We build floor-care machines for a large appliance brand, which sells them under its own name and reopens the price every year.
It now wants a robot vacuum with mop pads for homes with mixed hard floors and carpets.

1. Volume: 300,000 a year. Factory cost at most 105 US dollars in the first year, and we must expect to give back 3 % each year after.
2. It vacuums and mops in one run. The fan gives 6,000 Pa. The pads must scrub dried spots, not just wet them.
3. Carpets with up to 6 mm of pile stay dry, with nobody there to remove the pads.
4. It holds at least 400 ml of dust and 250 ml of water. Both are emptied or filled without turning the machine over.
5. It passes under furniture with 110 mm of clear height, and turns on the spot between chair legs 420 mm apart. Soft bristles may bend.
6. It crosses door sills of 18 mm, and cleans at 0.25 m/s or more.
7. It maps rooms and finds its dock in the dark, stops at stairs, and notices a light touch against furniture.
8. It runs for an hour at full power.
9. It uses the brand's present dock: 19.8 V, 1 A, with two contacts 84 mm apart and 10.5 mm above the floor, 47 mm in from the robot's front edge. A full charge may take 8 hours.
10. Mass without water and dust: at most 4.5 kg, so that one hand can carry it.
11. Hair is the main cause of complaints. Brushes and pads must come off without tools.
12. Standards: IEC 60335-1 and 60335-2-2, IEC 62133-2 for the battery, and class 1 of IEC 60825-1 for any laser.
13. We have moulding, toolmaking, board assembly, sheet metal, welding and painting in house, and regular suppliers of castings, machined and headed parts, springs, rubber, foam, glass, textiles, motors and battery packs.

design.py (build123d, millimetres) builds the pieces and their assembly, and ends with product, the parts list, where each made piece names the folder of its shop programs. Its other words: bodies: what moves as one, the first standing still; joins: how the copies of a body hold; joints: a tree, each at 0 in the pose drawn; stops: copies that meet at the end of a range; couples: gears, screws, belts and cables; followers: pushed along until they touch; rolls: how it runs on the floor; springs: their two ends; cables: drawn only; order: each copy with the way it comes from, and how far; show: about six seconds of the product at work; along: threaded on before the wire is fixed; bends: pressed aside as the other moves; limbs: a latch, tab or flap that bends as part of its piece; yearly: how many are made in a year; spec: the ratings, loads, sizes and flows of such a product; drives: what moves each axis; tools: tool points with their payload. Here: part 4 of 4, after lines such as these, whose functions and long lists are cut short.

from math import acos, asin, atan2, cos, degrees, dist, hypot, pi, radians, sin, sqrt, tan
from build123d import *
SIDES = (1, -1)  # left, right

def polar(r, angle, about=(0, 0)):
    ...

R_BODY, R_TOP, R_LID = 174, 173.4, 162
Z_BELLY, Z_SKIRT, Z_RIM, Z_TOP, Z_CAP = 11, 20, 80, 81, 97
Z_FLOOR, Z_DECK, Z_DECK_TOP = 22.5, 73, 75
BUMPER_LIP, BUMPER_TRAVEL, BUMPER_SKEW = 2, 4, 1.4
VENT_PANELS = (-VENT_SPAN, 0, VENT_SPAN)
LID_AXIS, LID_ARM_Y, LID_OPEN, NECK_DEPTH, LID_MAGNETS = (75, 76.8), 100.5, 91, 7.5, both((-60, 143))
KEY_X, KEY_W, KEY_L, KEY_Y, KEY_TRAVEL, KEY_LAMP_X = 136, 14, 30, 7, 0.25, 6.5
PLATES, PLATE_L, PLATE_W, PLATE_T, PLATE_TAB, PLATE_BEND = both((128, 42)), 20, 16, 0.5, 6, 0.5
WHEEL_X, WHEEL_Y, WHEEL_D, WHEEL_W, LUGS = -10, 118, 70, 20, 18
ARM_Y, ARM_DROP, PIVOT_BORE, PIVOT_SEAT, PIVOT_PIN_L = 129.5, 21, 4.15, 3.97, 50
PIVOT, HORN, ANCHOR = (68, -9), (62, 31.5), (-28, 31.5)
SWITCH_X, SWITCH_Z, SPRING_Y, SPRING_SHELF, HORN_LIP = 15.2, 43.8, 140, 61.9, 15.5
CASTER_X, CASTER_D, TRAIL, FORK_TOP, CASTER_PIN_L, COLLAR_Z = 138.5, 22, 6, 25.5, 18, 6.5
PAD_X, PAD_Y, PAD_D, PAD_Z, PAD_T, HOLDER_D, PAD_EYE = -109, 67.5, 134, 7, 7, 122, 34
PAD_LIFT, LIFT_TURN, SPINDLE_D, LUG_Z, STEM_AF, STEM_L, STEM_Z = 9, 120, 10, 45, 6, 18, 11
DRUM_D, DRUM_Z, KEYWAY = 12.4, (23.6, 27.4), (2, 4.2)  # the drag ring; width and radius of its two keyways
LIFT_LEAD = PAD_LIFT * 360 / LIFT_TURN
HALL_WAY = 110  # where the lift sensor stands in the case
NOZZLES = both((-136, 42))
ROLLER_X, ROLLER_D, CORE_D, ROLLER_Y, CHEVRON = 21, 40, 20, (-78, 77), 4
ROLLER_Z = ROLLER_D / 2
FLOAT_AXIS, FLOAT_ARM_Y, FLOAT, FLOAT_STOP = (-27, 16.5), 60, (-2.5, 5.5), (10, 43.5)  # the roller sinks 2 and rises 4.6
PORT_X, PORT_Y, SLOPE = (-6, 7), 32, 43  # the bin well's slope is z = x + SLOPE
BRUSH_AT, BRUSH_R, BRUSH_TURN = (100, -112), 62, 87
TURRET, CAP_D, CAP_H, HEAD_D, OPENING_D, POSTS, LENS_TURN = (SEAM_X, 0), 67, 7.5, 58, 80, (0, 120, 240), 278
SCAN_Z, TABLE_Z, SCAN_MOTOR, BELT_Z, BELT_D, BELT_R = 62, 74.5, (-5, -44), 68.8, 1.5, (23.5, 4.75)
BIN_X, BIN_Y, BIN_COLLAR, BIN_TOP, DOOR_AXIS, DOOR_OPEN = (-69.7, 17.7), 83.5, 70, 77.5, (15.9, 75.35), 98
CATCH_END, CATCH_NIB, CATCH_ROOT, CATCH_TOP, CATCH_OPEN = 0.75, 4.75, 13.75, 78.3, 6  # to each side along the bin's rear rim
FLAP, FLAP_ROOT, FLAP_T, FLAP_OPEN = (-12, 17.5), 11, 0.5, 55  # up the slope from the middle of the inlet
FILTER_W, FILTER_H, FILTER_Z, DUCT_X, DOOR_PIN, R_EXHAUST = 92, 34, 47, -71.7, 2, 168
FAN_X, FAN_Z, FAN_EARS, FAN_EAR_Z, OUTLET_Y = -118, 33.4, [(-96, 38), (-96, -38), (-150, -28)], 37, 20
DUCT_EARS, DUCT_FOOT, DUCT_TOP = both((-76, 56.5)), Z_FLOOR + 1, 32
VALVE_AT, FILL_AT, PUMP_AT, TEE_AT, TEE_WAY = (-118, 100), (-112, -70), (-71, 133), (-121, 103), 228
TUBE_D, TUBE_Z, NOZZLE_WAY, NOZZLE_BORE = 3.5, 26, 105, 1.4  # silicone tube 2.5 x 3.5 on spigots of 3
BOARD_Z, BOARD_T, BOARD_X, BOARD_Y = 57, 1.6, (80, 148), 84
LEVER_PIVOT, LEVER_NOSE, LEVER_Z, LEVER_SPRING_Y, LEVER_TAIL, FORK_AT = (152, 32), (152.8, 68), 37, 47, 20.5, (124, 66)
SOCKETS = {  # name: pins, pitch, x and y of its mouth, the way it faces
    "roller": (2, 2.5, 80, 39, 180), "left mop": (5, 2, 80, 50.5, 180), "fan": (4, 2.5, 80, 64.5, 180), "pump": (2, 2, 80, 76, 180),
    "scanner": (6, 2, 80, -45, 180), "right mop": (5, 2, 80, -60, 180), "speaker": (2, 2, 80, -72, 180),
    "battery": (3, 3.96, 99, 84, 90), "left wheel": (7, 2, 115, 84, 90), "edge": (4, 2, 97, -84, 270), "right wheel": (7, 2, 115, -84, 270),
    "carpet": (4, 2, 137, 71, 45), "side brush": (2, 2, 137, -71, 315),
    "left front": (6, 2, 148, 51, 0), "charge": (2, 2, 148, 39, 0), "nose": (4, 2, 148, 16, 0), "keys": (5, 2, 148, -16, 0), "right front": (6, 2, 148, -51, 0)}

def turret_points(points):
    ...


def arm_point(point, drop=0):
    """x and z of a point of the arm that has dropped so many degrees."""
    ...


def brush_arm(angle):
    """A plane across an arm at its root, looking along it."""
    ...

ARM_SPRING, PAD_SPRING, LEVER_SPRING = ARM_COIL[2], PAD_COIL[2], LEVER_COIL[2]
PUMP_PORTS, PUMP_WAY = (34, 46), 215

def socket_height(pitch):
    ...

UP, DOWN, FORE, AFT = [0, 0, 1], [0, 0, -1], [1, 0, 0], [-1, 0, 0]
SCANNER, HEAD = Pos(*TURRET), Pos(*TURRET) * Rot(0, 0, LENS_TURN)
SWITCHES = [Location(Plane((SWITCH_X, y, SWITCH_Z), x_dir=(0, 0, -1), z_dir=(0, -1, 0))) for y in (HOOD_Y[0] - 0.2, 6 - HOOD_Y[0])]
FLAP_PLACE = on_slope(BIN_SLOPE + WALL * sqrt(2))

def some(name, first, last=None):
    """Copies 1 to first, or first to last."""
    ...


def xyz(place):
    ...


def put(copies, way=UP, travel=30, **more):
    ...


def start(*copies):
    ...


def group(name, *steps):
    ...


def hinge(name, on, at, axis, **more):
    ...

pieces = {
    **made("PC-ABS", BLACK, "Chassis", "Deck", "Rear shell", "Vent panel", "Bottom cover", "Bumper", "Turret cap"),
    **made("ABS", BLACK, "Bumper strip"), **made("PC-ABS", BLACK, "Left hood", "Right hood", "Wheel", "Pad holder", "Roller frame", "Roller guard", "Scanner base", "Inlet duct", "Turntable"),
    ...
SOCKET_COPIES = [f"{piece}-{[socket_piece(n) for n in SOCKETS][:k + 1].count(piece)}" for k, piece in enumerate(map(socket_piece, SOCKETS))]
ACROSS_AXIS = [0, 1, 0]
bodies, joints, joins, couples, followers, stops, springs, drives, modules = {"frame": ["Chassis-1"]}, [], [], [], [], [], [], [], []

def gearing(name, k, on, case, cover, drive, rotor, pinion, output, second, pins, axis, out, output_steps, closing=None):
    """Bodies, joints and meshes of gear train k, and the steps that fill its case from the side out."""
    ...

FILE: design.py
for k, s, side in ((1, 1, "left"), (2, -1, "right")):
    Side, out, inward, arm, wheel, mop = side.title(), [0, s, 0], [0, -s, 0], f"{side} arm", f"{side} wheel", f"{side} pad"
    # wheel module
    px, pz = arm_point(PIVOT)
    bodies[arm], bodies[f"{side} drop switch"] = [f"Axle bearing outer-{k}", f"Pivot pin-{k}"], [f"Drop switch lever-{k}"]
    bodies[wheel] = [f"{n}-{k}" for n in ("Wheel", "Tyre", "Axle", "Wheel gear", "Axle bearing inner")]
    joints += [hinge(arm, "frame", (px, s * ARM_Y, pz), [0, -1, 0], range=[0, ARM_DROP], lifted=True), hinge(wheel, arm, (WHEEL_X, s * WHEEL_Y, WHEEL_D / 2), ACROSS_AXIS),
               hinge(f"{side} drop switch", "frame", xyz(SWITCHES[k - 1] * Pos(-5.4, 5.3, 2.9)), ACROSS_AXIS, range=[0, 10.5])]
    stops += [{"joint": arm, "at": at, "between": [f"{Side} arm-1", f"{Side} hood-1"]} for at in (0, ARM_DROP)]
    followers.append({"joint": f"{side} drop switch", "between": [f"Drop switch lever-{k}", f"Wheel motor-{k}"], "toward": -1})
    anchor = [WHEEL_X + ANCHOR[0] + 1.95, s * SPRING_Y, WHEEL_D / 2 + HORN[1]]
    springs.append({"copy": f"Arm spring-{k}", "from": ["frame", anchor], "to": [arm, [anchor[0] + ARM_SPRING, *anchor[1:]]]})
    joins += [[f"{a}-{k}", f"{b}-{k}", "press"] for a, b in (("Axle", "Wheel gear"), ("Axle", "Wheel"), ("Tyre", "Wheel"), ("Axle", "Axle bearing inner"))]
    joins += [[f"Axle bearing outer-{k}", f"{Side} arm-1", "press"], [f"Pivot pin-{k}", f"{Side} arm-1", "press"], [f"Drop switch-{k}", f"{Side} hood-1", "press"]]
    drives.append({"joint": wheel, "by": [f"Wheel motor-{k}", f"Wheel rotor-{k}"], "rated": 0.3, "peak": 0.7, "speed": 510})
    steps = gearing(wheel, k, arm, f"{Side} arm-1", f"{Side} arm cover-1", f"Wheel motor-{k}", f"Wheel rotor-{k}", f"Pinion-{k}", f"Wheel gear-{k}", f"Second gear-{k}",
                    [f"Short gear pin-{k}", f"Long gear pin-{k}"], ACROSS_AXIS, out,
                    [put([f"Axle bearing outer-{k}", f"Axle bearing inner-{k}"], inward), group(f"{side} axle", start(f"Axle-{k}"), put(f"Wheel gear-{k}", out)), put(f"@{side} axle", out, 45)])
    modules += [group(arm, *steps, group(wheel, start(f"Wheel-{k}"), put(f"Tyre-{k}", out)), put(f"@{wheel}", inward)),
                group(f"{side} wheel module", start(f"{Side} hood-1"), put([f"Drop switch-{k}", f"Drop switch lever-{k}"], inward, 10), put(f"@{arm}", DOWN, 60),
                      put(f"Pivot pin-{k}", out, 55), put(f"Arm spring-{k}"))]
    # mop module
    lift, drum, centre = f"{side} lift", f"{side} drag ring", [PAD_X, s * PAD_Y, LUG_Z]
    bodies[mop], bodies[lift] = [f"{Side} mop gear-1"], [f"{n}-{k}" for n in ("Spindle", "Magnet", "Holder stem", "Pad holder", "Hook tape", "Mop pad")]
    joints += [hinge(mop, "frame", centre, UP), {"name": lift, "type": "screw", "on": mop, "moves": lift, "at": centre, "axis": UP, "pitch": -s * LIFT_LEAD, "range": sorted((0, s * LIFT_TURN)),
                                                "holds_by": [f"Clutch spring-{k}", f"Drag ring-{k}"], "lifted": True}]  # the last 2 mm follow dips in the floor
    bodies[drum] = [f"Drag ring-{k}"]
    joints.append(hinge(drum, mop, (PAD_X, s * PAD_Y, DRUM_Z[0]), UP))
    couples.append({"follows": drum, "drive": lift, "ratio": 1, "between": [f"Drag ring-{k}", f"Spindle-{k}"]})
    stops += [{"joint": lift, "at": at, "between": [f"Spindle-{k}", f"{Side} mop gear-1"]} for at in (0, s * LIFT_TURN)]
    springs.append({"copy": f"Pad spring-{k}", "from": [lift, [PAD_X, s * PAD_Y, 34]], "to": ["frame", [PAD_X, s * PAD_Y, 34 + PAD_SPRING]]})
    joins += [[f"{a}-{k}", f"{b}-{k}", how] for a, b, how in (("Magnet", "Spindle", "glue"), ("Holder stem", "Magnet", "magnet"), ("Pad holder", "Holder stem", "overmould"),
                                                                ("Hook tape", "Pad holder", "glue"))]
    joins.append([f"Mop pad-{k}", f"Hook tape-{k}", "glue"])  # hook and loop, which peels off by hand
    joins.append([f"Charging plate-{k}", "Chassis-1", "stake"])  # its tabs are folded over
    joins += [[f"Lift sensor-{k}", f"{Side} mop cover-1", "glue"], [f"Nozzle-{k}", "Chassis-1", "glue"], [f"Lid magnet-{k}", "Lid-1", "glue"], [f"Lid magnet-{k + 2}", "Deck-1", "glue"],
              [f"Door pin-{k}", "Bin door-1", "glue"], [f"Key switch-{k}", "Key board-1", "solder"], [f"Roller blade-{k}", "Roller core-1", "glue"], [f"Bristle strip-{k}", "Roller core-1", "glue"]]
    drives.append({"joint": mop, "by": [f"Mop motor-{k}", f"Mop rotor-{k}"], "rated": 0.18, "peak": 0.35, "speed": 1080})
    steps = gearing(mop, k + 2, "frame", f"{Side} mop case-1", f"{Side} mop cover-1", f"Mop motor-{k}", f"Mop rotor-{k}", f"Pinion-{k + 2}", f"{Side} mop gear-1", f"Second gear-{k + 2}",
                    [f"Short gear pin-{k + 2}", f"Long gear pin-{k + 2}"], UP, DOWN,
                    [group(lift, start(f"{Side} mop gear-1"), put(f"Spindle-{k}", UP, 35), put(f"Magnet-{k}", DOWN), put(f"Pad spring-{k}")), put(f"@{lift}", DOWN, 40)],
                    [group(drum, start(f"Drag ring-{k}"), put(f"Clutch spring-{k}", UP, 10)), put(f"@{drum}", DOWN),
                     group(f"{side} mop cover", start(f"{Side} mop cover-1"), put(f"Lift sensor-{k}")), put(f"@{side} mop cover", DOWN)])
    modules += [group(f"{side} mop module", *steps),
                group(mop, start(f"Holder stem-{k}"), put(f"Pad holder-{k}", DOWN), put(f"Hook tape-{k}", DOWN), put(f"Mop pad-{k}", DOWN))]
    # bumper lever and key
    lever, key = f"{side} lever", f"{side} key"
    bodies[lever], bodies[key] = [f"{Side} lever-1"], [f"Key-{k}", f"Key plunger-{k}"]
    joints += [hinge(lever, "frame", (LEVER_PIVOT[0], s * LEVER_PIVOT[1], LEVER_Z), [0, 0, s], range=[0, 7]),
               {"name": key, "type": "slide", "on": "frame", "moves": key, "at": [KEY_X, s * KEY_Y, Z_TOP], "axis": DOWN, "range": [0, KEY_TRAVEL], "holds_by": [f"Key plunger-{k}", f"Key switch-{k}"]}]
    stops += [{"joint": key, "at": 0, "between": [f"Key-{k}", "Key foam-1"]}, {"joint": key, "at": KEY_TRAVEL, "between": [f"Key plunger-{k}", f"Key switch-{k}"]}]
    joins.append([f"Key-{k}", f"Key plunger-{k}", "rests"])
    followers.append({"joint": lever, "between": [f"{Side} lever-1", "Bumper-1"], "toward": -1})
    springs.append({"copy": f"Lever spring-{k}", "from": ["frame", [128, s * LEVER_SPRING_Y, LEVER_Z]], "to": [lever, [128 + LEVER_SPRING, s * LEVER_SPRING_Y, LEVER_Z]]})
    modules.append(group(lever, start(f"{Side} lever-1"), put(f"Lever spring-{k}", AFT, 10)))

# Tank, roller guard, roller, side brush and pad holders come off by hand, and are listed with what carries them
bodies.update({
    "roller frame": ["Roller frame-1", "Roller guard-1", "Squeegee-1", "Roller cap-1", *some("Roller case screw", 2)],
    "roller": ["Roller core-1", "Roller gear-1", "Roller plug-1", *some("Roller blade", 2), *some("Bristle strip", 2)],
    "side brush": ["Brush shaft-1", "Brush hub-1", *some("Tuft", 3)],
    "scanner": ["Turntable-1", "Scanner head-1", "Optics-1", "Receiving coil-1", "Scanner bearing outer-1", *some("Head screw", 3)],
    "scanner rotor": ["Scanner rotor-1", "Scanner pulley-1"], "fan": ["Impeller-1"],
    "caster": ["Caster fork-1", "Caster stem-1", "Caster clip-1", "Caster pin-1"], "caster wheel": ["Caster wheel-1"],
    "bumper": ["Bumper-1", "Bumper strip-1", "Side window-1", "Front window-1", *some("Strip screw", 5)], "lid": ["Lid-1", *some("Lid magnet", 2)],
    "bin": ["Bin-1", "Filter-1", "Door seal-1", "Inlet flap-1"], "bin door": ["Bin door-1", *some("Door pin", 2)]})
joints += [
    hinge("roller frame", "frame", (FLOAT_AXIS[0], 0, FLOAT_AXIS[1]), [0, -1, 0], range=list(FLOAT), holds_by="load", lifted=True),  # the floor carries it
    hinge("roller", "roller frame", (ROLLER_X, 0, ROLLER_Z), ACROSS_AXIS),
    hinge("side brush", "frame", (*BRUSH_AT, 16), UP), hinge("scanner", "frame", (*TURRET, BELT_Z), UP), hinge("scanner rotor", "frame", (*turret_points([SCAN_MOTOR])[0], BELT_Z), UP),
    hinge("fan", "frame", (FAN_X, 0, 48), UP), hinge("caster", "frame", (CASTER_X, 0, 35), UP), hinge("caster wheel", "caster", (CASTER_X - TRAIL, 0, CASTER_D / 2), ACROSS_AXIS),
    {"name": "bumper", "type": "slide", "on": "frame", "moves": "bumper", "at": [R_BODY, 0, 50], "axis": AFT, "range": [0, BUMPER_TRAVEL]},  # it also skews about its nose peg
    hinge("lid", "frame", (LID_AXIS[0], 0, LID_AXIS[1]), ACROSS_AXIS, range=[0, LID_OPEN]),  # two pairs of magnets keep it shut
    {"name": "bin", "type": "slide", "on": "frame", "moves": "bin", "at": [-25, 0, 50], "axis": UP, "range": [0, 80], "comes_out": True, "holds_by": "hand", "after": {"lid": LID_OPEN}},
    hinge("bin door", "bin", (DOOR_AXIS[0], 0, DOOR_AXIS[1]), ACROSS_AXIS, range=[0, DOOR_OPEN], after={"lid": LID_OPEN, "left catch": CATCH_OPEN, "right catch": CATCH_OPEN})]
stops += [{"joint": joint, "at": at, "between": pair} for joint, at, pair in (
    ("roller frame", FLOAT[0], ["Roller frame-1", "Bottom cover-1"]), ("roller frame", FLOAT[1], ["Roller frame-1", "Chassis-1"]),
    ("bumper", 0, ["Bumper-1", "Deck-1"]), ("bumper", BUMPER_TRAVEL, ["Bumper-1", "Deck-1"]), ("lid", 0, ["Lid-1", "Deck-1"]), ("lid", LID_OPEN, ["Lid-1", "Front cover-1"]),
    ("bin", 0, ["Bin-1", "Chassis-1"]), ("bin door", 0, ["Bin door-1", "Door seal-1"]), ("bin door", DOOR_OPEN, ["Bin door-1", "Bin-1"]))]
couples.append({"follows": "scanner rotor", "drive": "scanner", "between": ["Scanner pulley-1", "Turntable-1"], "belt": "Scanner belt-1"})
drives += [{"joint": "roller", "by": ["Roller motor-1", "Roller rotor-1"], "rated": 0.055, "peak": 0.1, "speed": 7200},
           {"joint": "side brush", "by": ["Brush motor-1", "Brush shaft-1"], "rated": 0.03, "peak": 0.08, "speed": 1080},
           {"joint": "scanner", "by": ["Scanner motor-1", "Scanner rotor-1"], "rated": 0.0025, "peak": 0.01, "speed": 1980},
           {"joint": "fan", "by": ["Fan-1", "Impeller-1"], "rated": 0.008, "peak": 0.012, "speed": 198000}]
joins += [[a + "-1", b + "-1", how] for a, b, how in (
    ("Side window", "Bumper", "glue"), ("Front window", "Bumper", "glue"), ("Caster stem", "Caster fork", "press"), ("Caster pin", "Caster fork", "snap"), ("Caster clip", "Caster stem", "snap"),
    ("Brush hub", "Brush shaft", "snap"), ("Roller plug", "Roller core", "press"), ("Roller guard", "Roller frame", "snap"), ("Squeegee", "Roller guard", "glue"), ("Bellows", "Chassis", "glue"), ("Inlet flap", "Bin", "glue"),
    ("Scanner pulley", "Scanner rotor", "press"), ("Scanner bearing inner", "Scanner base", "glue"), ("Scanner bearing outer", "Turntable", "glue"), ("Sending coil", "Scanner base", "glue"),
    ("Index fork", "Scanner base", "glue"), ("Receiving coil", "Turntable", "glue"), ("Filter", "Bin", "press"), ("Door seal", "Bin", "glue"), ("Port gasket", "Chassis", "glue"),
    ("Filter gasket", "Inlet duct", "glue"), ("Fan gasket", "Inlet duct", "glue"), ("Duct gasket", "Chassis", "glue"), ("Key foam", "Front cover", "glue"),
    ("Exhaust duct", "Fan", "press"), ("Exhaust foam", "Exhaust duct", "glue"),
    ("Tank top", "Tank", "weld"), ("Tank grip", "Tank", "glue"), ("Tank grip", "Deck", "snap"), ("Fill plug", "Tank top", "press"), ("Tank valve", "Tank", "press"), ("Tank valve", "Valve seat", "press"),
    ("Speaker gasket", "Chassis", "glue"), ("Tee", "Chassis", "press"), ("Carpet sensor", "Chassis", "snap"), ("Key socket", "Key board", "solder"))]
joins += [[c, "Brush hub-1", "glue"] for c in some("Tuft", 3)] + [[c, "Chassis-1", "snap"] for c in some("Cliff sensor", 4)] + [[c, "Main board-1", "solder"] for c in SOCKET_COPIES]
joins += [[c, "Rear shell-1", "glue"] for c in some("Vent panel", 3)]

LEFT, RIGHT = [0, 1, 0], [0, -1, 0]
roller_steps = gearing("roller", 5, "roller frame", "Roller case-1", "Roller cover-1", "Roller motor-1", "Roller rotor-1", "Roller pinion-1", "Roller gear-1", "Idler-1", some("Short gear pin", 5, 6),
                       ACROSS_AXIS, LEFT, [put("Roller gear-1", LEFT)])
order = [
    *modules, group("roller drive", *roller_steps),
    group("roller module", start("Roller frame-1"), put("@roller drive", LEFT, 45), put(some("Roller case screw", 2), LEFT)),
    group("caster wheel", start("Caster wheel-1"), put("Caster pin-1", LEFT)),
    group("caster", start("Caster fork-1"), put("Caster stem-1", DOWN, 40), put("@caster wheel", DOWN)),
    group("duct", start("Inlet duct-1"), put("Filter gasket-1", FORE), put("Fan gasket-1")),
    group("fan", start("Fan-1", "Impeller-1"), put("Exhaust duct-1", AFT), put("Exhaust foam-1", AFT)),
    group("main board", start("Main board-1"), put(SOCKET_COPIES)),
    group("bin", start("Bin-1"), put("Filter-1", AFT), put("Inlet flap-1", UP, 45), put("Door seal-1"), put("Bin door-1"), put("Door pin-1", LEFT), put("Door pin-2", RIGHT)),
    group("head", start("Turntable-1"), put("Optics-1"), put("Scanner head-1"), put(some("Head screw", 3), DOWN), put("Receiving coil-1", DOWN), put(["Scanner bearing outer-1", "Scanner bearing inner-1"], DOWN)),
    group("scanner", start("Scanner base-1"), put(["Scanner motor-1", "Scanner rotor-1"], DOWN), put(some("Scanner motor screw", 2)), put("Scanner pulley-1"), put(["Sending coil-1", "Index fork-1"]),
          put("@head"), {"put": ["Scanner belt-1"], "in_place": "wound"}),
    group("key board", start("Key board-1"), put(["Key switch-1", "Key plunger-1"]), put(["Key switch-2", "Key plunger-2"]), put("Key socket-1")),
    group("tank", start("Tank-1"), put("Tank valve-1"), put("Tank top-1"), put("Tank grip-1", AFT), put("Fill plug-1")),
    group("bumper", start("Bumper-1"), put("Side window-1", RIGHT), put("Front window-1", FORE)),
    group("rear shell", start("Rear shell-1"), *[put(c, [*polar(1, 180 + a), 0], 10) for c, a in zip(some("Vent panel", 3), VENT_PANELS)]),
    group("lid", start("Lid-1"), put(some("Lid magnet", 2), DOWN)), group("front cover", start("Front cover-1"), put("Key foam-1", DOWN)),
    group("top", start("Deck-1"), put(some("Lid magnet", 3, 4)), put("@scanner", DOWN, 80), put(some("Scanner screw", 4), DOWN, 50), put("Turret cap-1"), put(some("Cap screw", 3)), put("@key board", DOWN, 55),
          put(some("Key board screw", 2), DOWN, 55), put(some("Key", 2)), put("@rear shell", UP, 70), put(some("Rear shell screw", 4)),
          put("@tank", UP, 35), put("@bumper", UP, 80), put("@lid", UP, 45), put("@front cover"), put(some("Front cover screw", 4), DOWN, 60)),
    group("roller", start("Roller core-1"), put("Roller blade-1"), put("Roller blade-2", DOWN), put("Bristle strip-1", FORE), put("Bristle strip-2", AFT), put("Roller plug-1", RIGHT), put("Roller cap-1", RIGHT)),
    group("guard", start("Roller guard-1"), put("Squeegee-1", DOWN)),
    group("side brush", start("Brush hub-1"), *[put(c, list(brush_arm(BRUSH_TURN + a).z_dir)) for c, a in zip(some("Tuft", 3), POSTS)]),
    start("Chassis-1"), put(some("Charging plate", 2), DOWN), put("Bellows-1", DOWN, 45),
    put(some("Nozzle", 2) + some("Cliff sensor", 4) + ["Carpet sensor-1", "Pump-1", "Tee-1"], UP, 60), put("Pump screw-1", UP, 55),
    put(["Speaker-1", "Speaker cone-1", "Speaker gasket-1", "Speaker terminals-1"], UP, 60),
    put("@left mop module", UP, 60), put("@right mop module", UP, 60), put(some("Mop screw", 4), UP, 45), put("Valve seat-1", UP, 35), put("Seat screw-1", UP, 35),
    put("Duct gasket-1", UP, 60), put("@duct", UP, 60), put(some("Duct screw", 2), UP, 55), put("@fan", UP, 50), put(some("Fan screw", 3), UP, 45), put("Port gasket-1", UP, 45),
    put("@caster", DOWN, 45), put("Caster clip-1", AFT, 10), put("@left lever", UP, 45), put("@right lever", UP, 45), put(some("Lever washer", 2), UP, 40), put(some("Lever screw", 2), UP, 45),
    {"put": some("Bumper sensor", 2), "path": [[-4, 0, 0], [0, 0, 45]]}, put(some("Bumper sensor screw", 2), UP, 45),
    put("@roller module", DOWN, 60), put("@left wheel module", UP, 80), put("@right wheel module", UP, 80), put(some("Hood screw", 6), UP, 60),
    put(["Brush motor-1", "Brush shaft-1"], UP, 70), put(some("Brush motor screw", 2), UP, 55), put(["Nose sensor-1", "Edge sensor-1"], UP, 40), put(some("Sensor screw", 3), UP, 40),
    put("Counterweight-1", UP, 45), put(some("Weight screw", 2), UP, 55), put("@main board"), put(some("Board screw", 4)),
    put("@bin", UP, 60), put("@top", UP, 70), put(some("Deck screw", 8), DOWN, 75),
    put("Bumper strip-1", DOWN), put(some("Strip screw", 5), DOWN), put("Battery-1", DOWN, 55), put("Bottom cover-1", DOWN), put(some("Bottom screw", 8), DOWN),
    {"put": ["@roller"], "path": [[0, -3.6, 0], [0, 0, -45]]}, put("@guard", DOWN), put("@side brush", DOWN), put("@left pad", DOWN, 35), put("@right pad", DOWN, 35)]

# Supply rails
#   charge   19.8 V 1 A     dock -> charging plates -> "charge" -> 2 A fuse -> charger chip, 0.85 A to 16.8 V, which needs no controller -> pack
#   pack     14.4 V 4.9 A   battery -> "battery" -> 7.5 A fuse; 9.7 A for a moment with wheels, pads and brushes stalled and the fan on
#   motors   14.4 V 4.4 A   pack -> high-side switch, which the controller opens at a key press or a lifted wheel; wheels and side brush add a little
#   logic    0.7 A          through a diode each from the dock, and from the pack by a switch that the power key closes and the controller holds; off, 40 uA
#   5 V      1.5 A          step-down converter from logic: pump, amplifier, and by a switch the scanner, nose and carpet sensors
#   3.3 V    0.5 A          regulator from 5 V: controller, processor module, inertial unit, encoders, cliff, edge, bumper and lift sensors, keys
# Loads, their drivers and their cables
#   wheel motors (1.2 A peak)    H-bridge each; encoder and drop switch on inputs                       "left wheel", "right wheel"
#   mop motors (0.7 A peak)      H-bridge each, backward to lift; shunt and lift sensor on inputs       "left mop", "right mop"
#   roller motor (2 A peak), side brush motor (0.5 A)    low-side switch each; shunt on an input        "roller", "side brush"
#   pump (0.2 A)                 low-side switch; pulses of 0.3 s give 1 to 4 ml/min                    "pump"
#   fan (2.7 A)                  its own driver; speed output and tacho input                           "fan"
#   scanner motor (0.3 A)        low-side switch; coils on a serial input, index fork on an input       "scanner"
#   cliff sensors, bumper sensors          inputs                                                       "left front", "right front"
#   nose, edge and carpet sensors          serial and analogue inputs                                   "nose", "edge", "carpet"
#   keys and their lamps, speaker          inputs and outputs, amplifier                                "keys", "speaker"
def cable(d, finish, *corners):
    """A run through corners, (x, y, z) on the frame or (body, x, y, z), each rounded to 3.2 diameters."""
    on = [c[0] if len(c) == 4 else "frame" for c in corners]
    points = [Vector(c[-3:]) for c in corners]
    ways = [(b - a).normalized() for a, b in zip(points, points[1:])]
    cuts = [0, *(3.2 * d * tan(radians(u.get_angle(v)) / 2) for u, v in zip(ways, ways[1:])), 0]
    through = [[on[0], list(points[0]), list(ways[0])]]
    for k, way in enumerate(ways):
        room, want = (points[k + 1] - points[k]).length, cuts[k] + cuts[k + 1]
        marks = [(k, cuts[k]), (k + 1, room - cuts[k + 1])] if want < room - 1 else [(k + (k == len(ways) - 1), room * cuts[k] / want)]
        through += [[on[n], list(points[k] + way * along), list(way)] for n, along in marks if along > 0]
    return {"d": d, "finish": finish, "through": through}


def pair(d, *corners, ends=((), ())):
    """A red and a black core side by side; from the last corner each may go on to its own terminal."""
    points = [Vector(c[-3:]) for c in corners]
    ways = [(b - a).normalized() for a, b in zip(points, points[1:])]
    aside, shifts = ways[0].cross(Vector(UP)) * d / 2, []
    for u, v in zip(ways[:1] + ways, ways + ways[-1:]):
        lean = aside.dot(v) / (1 + u.dot(v))
        shifts.append(aside - u * lean)
        aside -= (u + v) * lean
    return [cable(d, finish, *[(*c[:-3], *(q + shift * s)) for c, q, shift in zip(corners, points, shifts)], *end) for s, finish, end in zip(SIDES, (RED, DARK), ends)]


def plug(name, out, aside=0):
    """Where a cable leaves that socket, and a corner so far in front of it."""
    _, pitch, x, y, way = SOCKETS[name]
    return [(*polar(r, way, polar(aside, way + 90, (x, y))), BOARD_Z + BOARD_T + socket_height(pitch) / 2) for r in (2, 2 + out)]


def sided(s, *corners):
    return [(*c[:-2], s * c[-2], c[-1]) for c in corners]


def lift_lead(side, s, off):
    """From the mop's plug to its lift sensor; the signal core lies off beside the supply pair."""
    run = [(x, y, z + off) for x, y, z in ((58, 66, 66.5), (38, 88.5, 67), (-48, 88.5, 67), (-66, 88.5, 60), (-84, 86, 49), (-104, 88, 49))]
    drop = [(*polar(r, HALL_WAY, (PAD_X, PAD_Y)), z) for r, z in ((28.6 + off, 45 + off), (28.6 + off, 26.1 - off), (13.6, 26.1 - off))]
    return plug(f"{side} mop", 5, -s * (2 + 2 * off)) + sided(s, *run, *drop)


RED, DARK, PALE, TUBE = "red rubber", "black rubber", "white rubber", "clear"
cables = [  # the signal cores of fan, keys and sensors run with their supply pair
    *pair(2, *plug("battery", 20), (92, 104, 28.5), (92, 78, 28.5)),  # long enough to unplug the pack below the robot
    cable(1, PALE, *plug("battery", 17), (92, 101, 31.2), (92, 78, 31.2)),  # thermistor
    *pair(1.2, *plug("roller", 11), (62, 22, 52), ends=[[("roller frame", x, y, z) for y in (26, 38.4)] for x, z in ((45.1, 44.7), (60.9, 35.3))]),
    *pair(1.2, *plug("fan", 5), (58, 72, 70.5), (46, 88.5, 70.5), (-50, 88.5, 70.5), (-68, 88.5, 64), (-79, 78, 52.2), (-92, 50, 52.2), (-93, 7, 52.4), (-96, 2, 52.8), (-103, 1, 52.8)),
    *pair(1, *plug("pump", 4), (64, 82, 67.5), (54, 91.5, 67.5), (-44, 93, 67.5), (-51.4, 103, 67.5), (-52.5, 120, 69.2), (-67.5, 131, 69.2), (-69, 132, 68.6)),
    # scanner and keys have loops, so that they are plugged in before the top goes on
    *pair(0.9, *plug("scanner", 6, 3), (71, -28, 58), (67, 22, 48), (57, 22, 48), (57, -23, 48), ends=[[(x, y, 48) for y in (-32, -42.8)] for x in (47.9, 64.1)]),
    *pair(0.9, *plug("scanner", 5), (74, -14, 57), (73, 28, 55.5), (61, 28, 52), (61, 0, 52), (61, 0, 64)),
    *pair(0.8, *plug("scanner", 4, -3), (76, -10, 56.5), (76, 31, 57), (48, 31, 57), (48, 14, 57), (61, 22, 55), (61, 22, 64)),
    *pair(0.8, *[("scanner", *xyz(HEAD * Pos(x, 0, z))) for x, z in ((2, 81), (-2, 81), (-2, 74.5))]),
    *pair(0.9, *plug("speaker", 4), (64, -80, 67.5), (54, -91.5, 67.5), (-44, -93, 67.5), (-51.4, -103, 67.5), (-54, -124, 66), (-58, -143, 44), (-57, -151, 34.4),
          ends=[[(-46.2, -155.8, 35)], [(-48.8, -155.1, 34.3)]]),
    *pair(0.9, *plug("edge", 7), (84, -94.8, 64.5), (50, -94.8, 64.5), (-42, -95, 64), (-51.4, -104, 61), (-52.5, -150, 62), (-43, -157, 62), (24, -158, 63), (24.5, -158.5, 56)),
    *pair(1, *plug("side brush", 6), (141, -75, 49), (116, -83, 50), (104, -90, 54), (98, -92, 50)),
    *pair(0.9, *plug("carpet", 6), (141, 75, 48), (116, 81, 44), (106, 88, 38), (106, 88, 28)),
    *pair(0.9, *plug("nose", 8), (158, 14, 56)),
    *pair(0.9, *plug("keys", 6), (156, -16, 69.5), (151, -48, 69.5), (143, -46, 69.5), (151.5, -24, 69.1), (155, 0, 69.1), (149.2, 0, 69.1)),
    cable(1.6, RED, *plug("charge", 6, 1), (156, 41, 47), (136.3, 41.5, 47), (136.3, 41.5, Z_FLOOR + PLATE_T)),  # soldered to the folded tabs before the board goes in
    cable(1.6, DARK, *plug("charge", 6, -1), (156, 37, 50), (143.5, 34, 49.5), (143.5, -32, 49.5), (136.3, -41.5, 45), (136.3, -41.5, Z_FLOOR + PLATE_T)),
    # each tube is pushed 4 mm over its spigots, and drawn to their tips
    cable(TUBE_D, TUBE, (*VALVE_AT, 44), (*VALVE_AT, 34), (-108, 118, 34), (*polar(22, PUMP_WAY, PUMP_AT), 34), (*polar(13, PUMP_WAY, PUMP_AT), 34)),
    cable(TUBE_D, TUBE, (*polar(13, PUMP_WAY, PUMP_AT), 46), (*polar(22, PUMP_WAY, PUMP_AT), 46), (-101, 124, 41), (*polar(-17, TEE_WAY, TEE_AT), TUBE_Z), (*polar(-10, TEE_WAY, TEE_AT), TUBE_Z)),
    cable(TUBE_D, TUBE, (*polar(9, TEE_WAY + 22, TEE_AT), TUBE_Z), (*polar(12.4, TEE_WAY + 22, TEE_AT), TUBE_Z), (-135, 85, 25), (-144.5, 67, 25), (*polar(14, NOZZLE_WAY, NOZZLES[0]), TUBE_Z), (*polar(8, NOZZLE_WAY, NOZZLES[0]), TUBE_Z)),
    cable(TUBE_D, TUBE, (*polar(7.5, TEE_WAY - 22, TEE_AT), TUBE_Z), (*polar(10.9, TEE_WAY - 22, TEE_AT), TUBE_Z), (-139.7, 80, 29), (-144.5, 67, 29.5), (-141.5, 54, 30), (-145, 30, 27), (-145, -14, TUBE_Z),
          (*polar(14, NOZZLE_WAY, NOZZLES[1]), TUBE_Z), (*polar(8, NOZZLE_WAY, NOZZLES[1]), TUBE_Z))]
for s, side in ((1, "left"), (-1, "right")):
    arm = f"{side} arm"
    cables += [
        *pair(1.2, *plug(f"{side} wheel", 7, 3 * s), *sided(s, (98, 94.5, 70.5), (46, 94.5, 70.5), (14, 96.8, 70.5), (arm, 14, 96.8, 55.4), (arm, 31.4, 96.8, 55.4))),  # a loop for the arm's drop
        cable(1.2, PALE, *plug(f"{side} wheel", 8, 5 * s), *sided(s, (97, 94.5, 71.8), (46, 94.5, 71.8), (12.6, 96.8, 71.8), (arm, 12.6, 96.8, 54.1), (arm, 30.3, 96.8, 54.1))),
        *pair(0.9, *plug(f"{side} wheel", 9), *sided(s, (102, 95.3, 67.5), (48, 95.3, 67.5), (36, 101, 67.5), (4, 101, 67.5)), ends=[sided(s, (4, 101, z), (11.2, 101, z)) for z in (48.9, 43.8)]),
        *pair(0.8, *plug(f"{side} front", 4, 4.5 * s), *sided(s, (152, 58, 68.5), (136, 74, 68.5), (112, 82, 68.5), (84, 92.3, 67.5), (48, 92.3, 64.5), (-40, 98, 61), (-51.4, 105, 58),
                                                                   (-52.5, 149.5, 59), (-45, 155.5, 59.5), (4, 153.9, 59.5), (6, 153.9, 36), (13.9, 158, 33), (13.9, 158.5, 27))),
        *pair(1, *plug(f"{side} mop", 4, 2 * s), *sided(s, (60, 66, 69), (40, 91.5, 70.5), (-44, 91.5, 70.5), (-52, 95, 72.15)),
              ends=[sided(s, (-62.3, 96.7, 72.15)), sided(s, (-58, 110, 72.15), (-66.5, 112.3, 72.15))][::-s]),
        *pair(0.8, *lift_lead(side, s, 0)), cable(0.8, PALE, *lift_lead(side, s, 0.8)),
        *pair(0.8, *plug(f"{side} front", 6, -2 * s), *sided(s, (156, 50, 47), (138, 55, 47), (137, 56, 26), (144, 55.6, 25.5))),
        *pair(0.8, *plug(f"{side} front", 5.5, 2 * s), *sided(s, (154, 54, 49), (131, 63, 48), (130, 66, 41)))]

DOWN_TURN = LIFT_TURN * PAD_Z / PAD_LIFT  # the pads meet the floor here

product = {
    "name": "Robot vacuum with two lifting mop pads", "yearly": 300000, "pieces": pieces, "bodies": bodies, "joins": joins, "joints": joints, "stops": stops, "couples": couples,
    "followers": followers, "springs": springs, "drives": drives, "cables": cables, "order": order,
    "bends": [["Bellows-1", "Roller frame-1"]],
    "limbs": [*[{"name": f"{side} catch", "of": "Bin-1", "box": [[BIN_X[0] - 2.5, min(0, s * CATCH_ROOT), DOOR_AXIS[1]], [BIN_X[0], max(0, s * CATCH_ROOT), CATCH_TOP + 0.1]],
                 "at": [BIN_X[0] - 1.3, s * CATCH_ROOT, BIN_TOP - 1], "axis": [0, 0, -s], "range": [0, CATCH_OPEN]} for s, side in ((1, "left"), (-1, "right"))],
              {"name": "inlet flap", "of": "Inlet flap-1", "box": [[FLAP[0] - 1, -PORT_Y - 4, -0.1], [FLAP_ROOT, PORT_Y + 4, FLAP_T + 0.1]], "at": xyz(FLAP_PLACE * Pos(FLAP_ROOT, 0, FLAP_T)), "axis": ACROSS_AXIS, "range": [0, FLAP_OPEN]}],
    "rolls": {"along": FORE, "wheels": [["left wheel", "Tyre-1"], ["right wheel", "Tyre-2"], ["caster wheel", "Caster wheel-1"]]},
    "tools": [{"on": "Bin-1", "at": [-25, 0, 45], "payload_kg": 0.2}, {"on": "Tank-1", "at": [-125, 0, 66], "payload_kg": 0.29}],
    "show": [{"move": {"scanner": 360, "left pad": -DOWN_TURN, "left lift": DOWN_TURN, "right pad": DOWN_TURN, "right lift": -DOWN_TURN}, "seconds": 1},
             {"move": {"roll": 300, "scanner": 1440, "left pad": -900, "right pad": 900, "side brush": 900, "roller": 2160, "fan": 3600}, "seconds": 2.5, "steady": True},
             {"move": {"bumper": BUMPER_TRAVEL, "scanner": 1560}, "seconds": 0.3},
             {"move": {"roll": 180, "bumper": 0, "scanner": 1980, "left pad": DOWN_TURN - 900, "left lift": 0, "right pad": 900 - DOWN_TURN, "right lift": 0}, "seconds": 1},
             {"move": {"lid": LID_OPEN}, "seconds": 1}, {"move": {"lid": 0}, "seconds": 0.8}],
    "spec": {"size": [None, 350, 97], "grams": 3800, "volts": 14.4, "watts": 55,
             "flows": [{"of": "air", "bar": 0.06, "in": [0, 0, 30], "out": [-58, 0, FILTER_Z], "open": {"inlet flap": FLAP_OPEN}, "bore": 8},  # roller chamber to filter, and filter to fan
                       {"of": "air", "bar": 0.06, "in": [-77, 7, FILTER_Z + 7], "out": [FAN_X, 0, DUCT_TOP - 4], "bore": 5}]}}
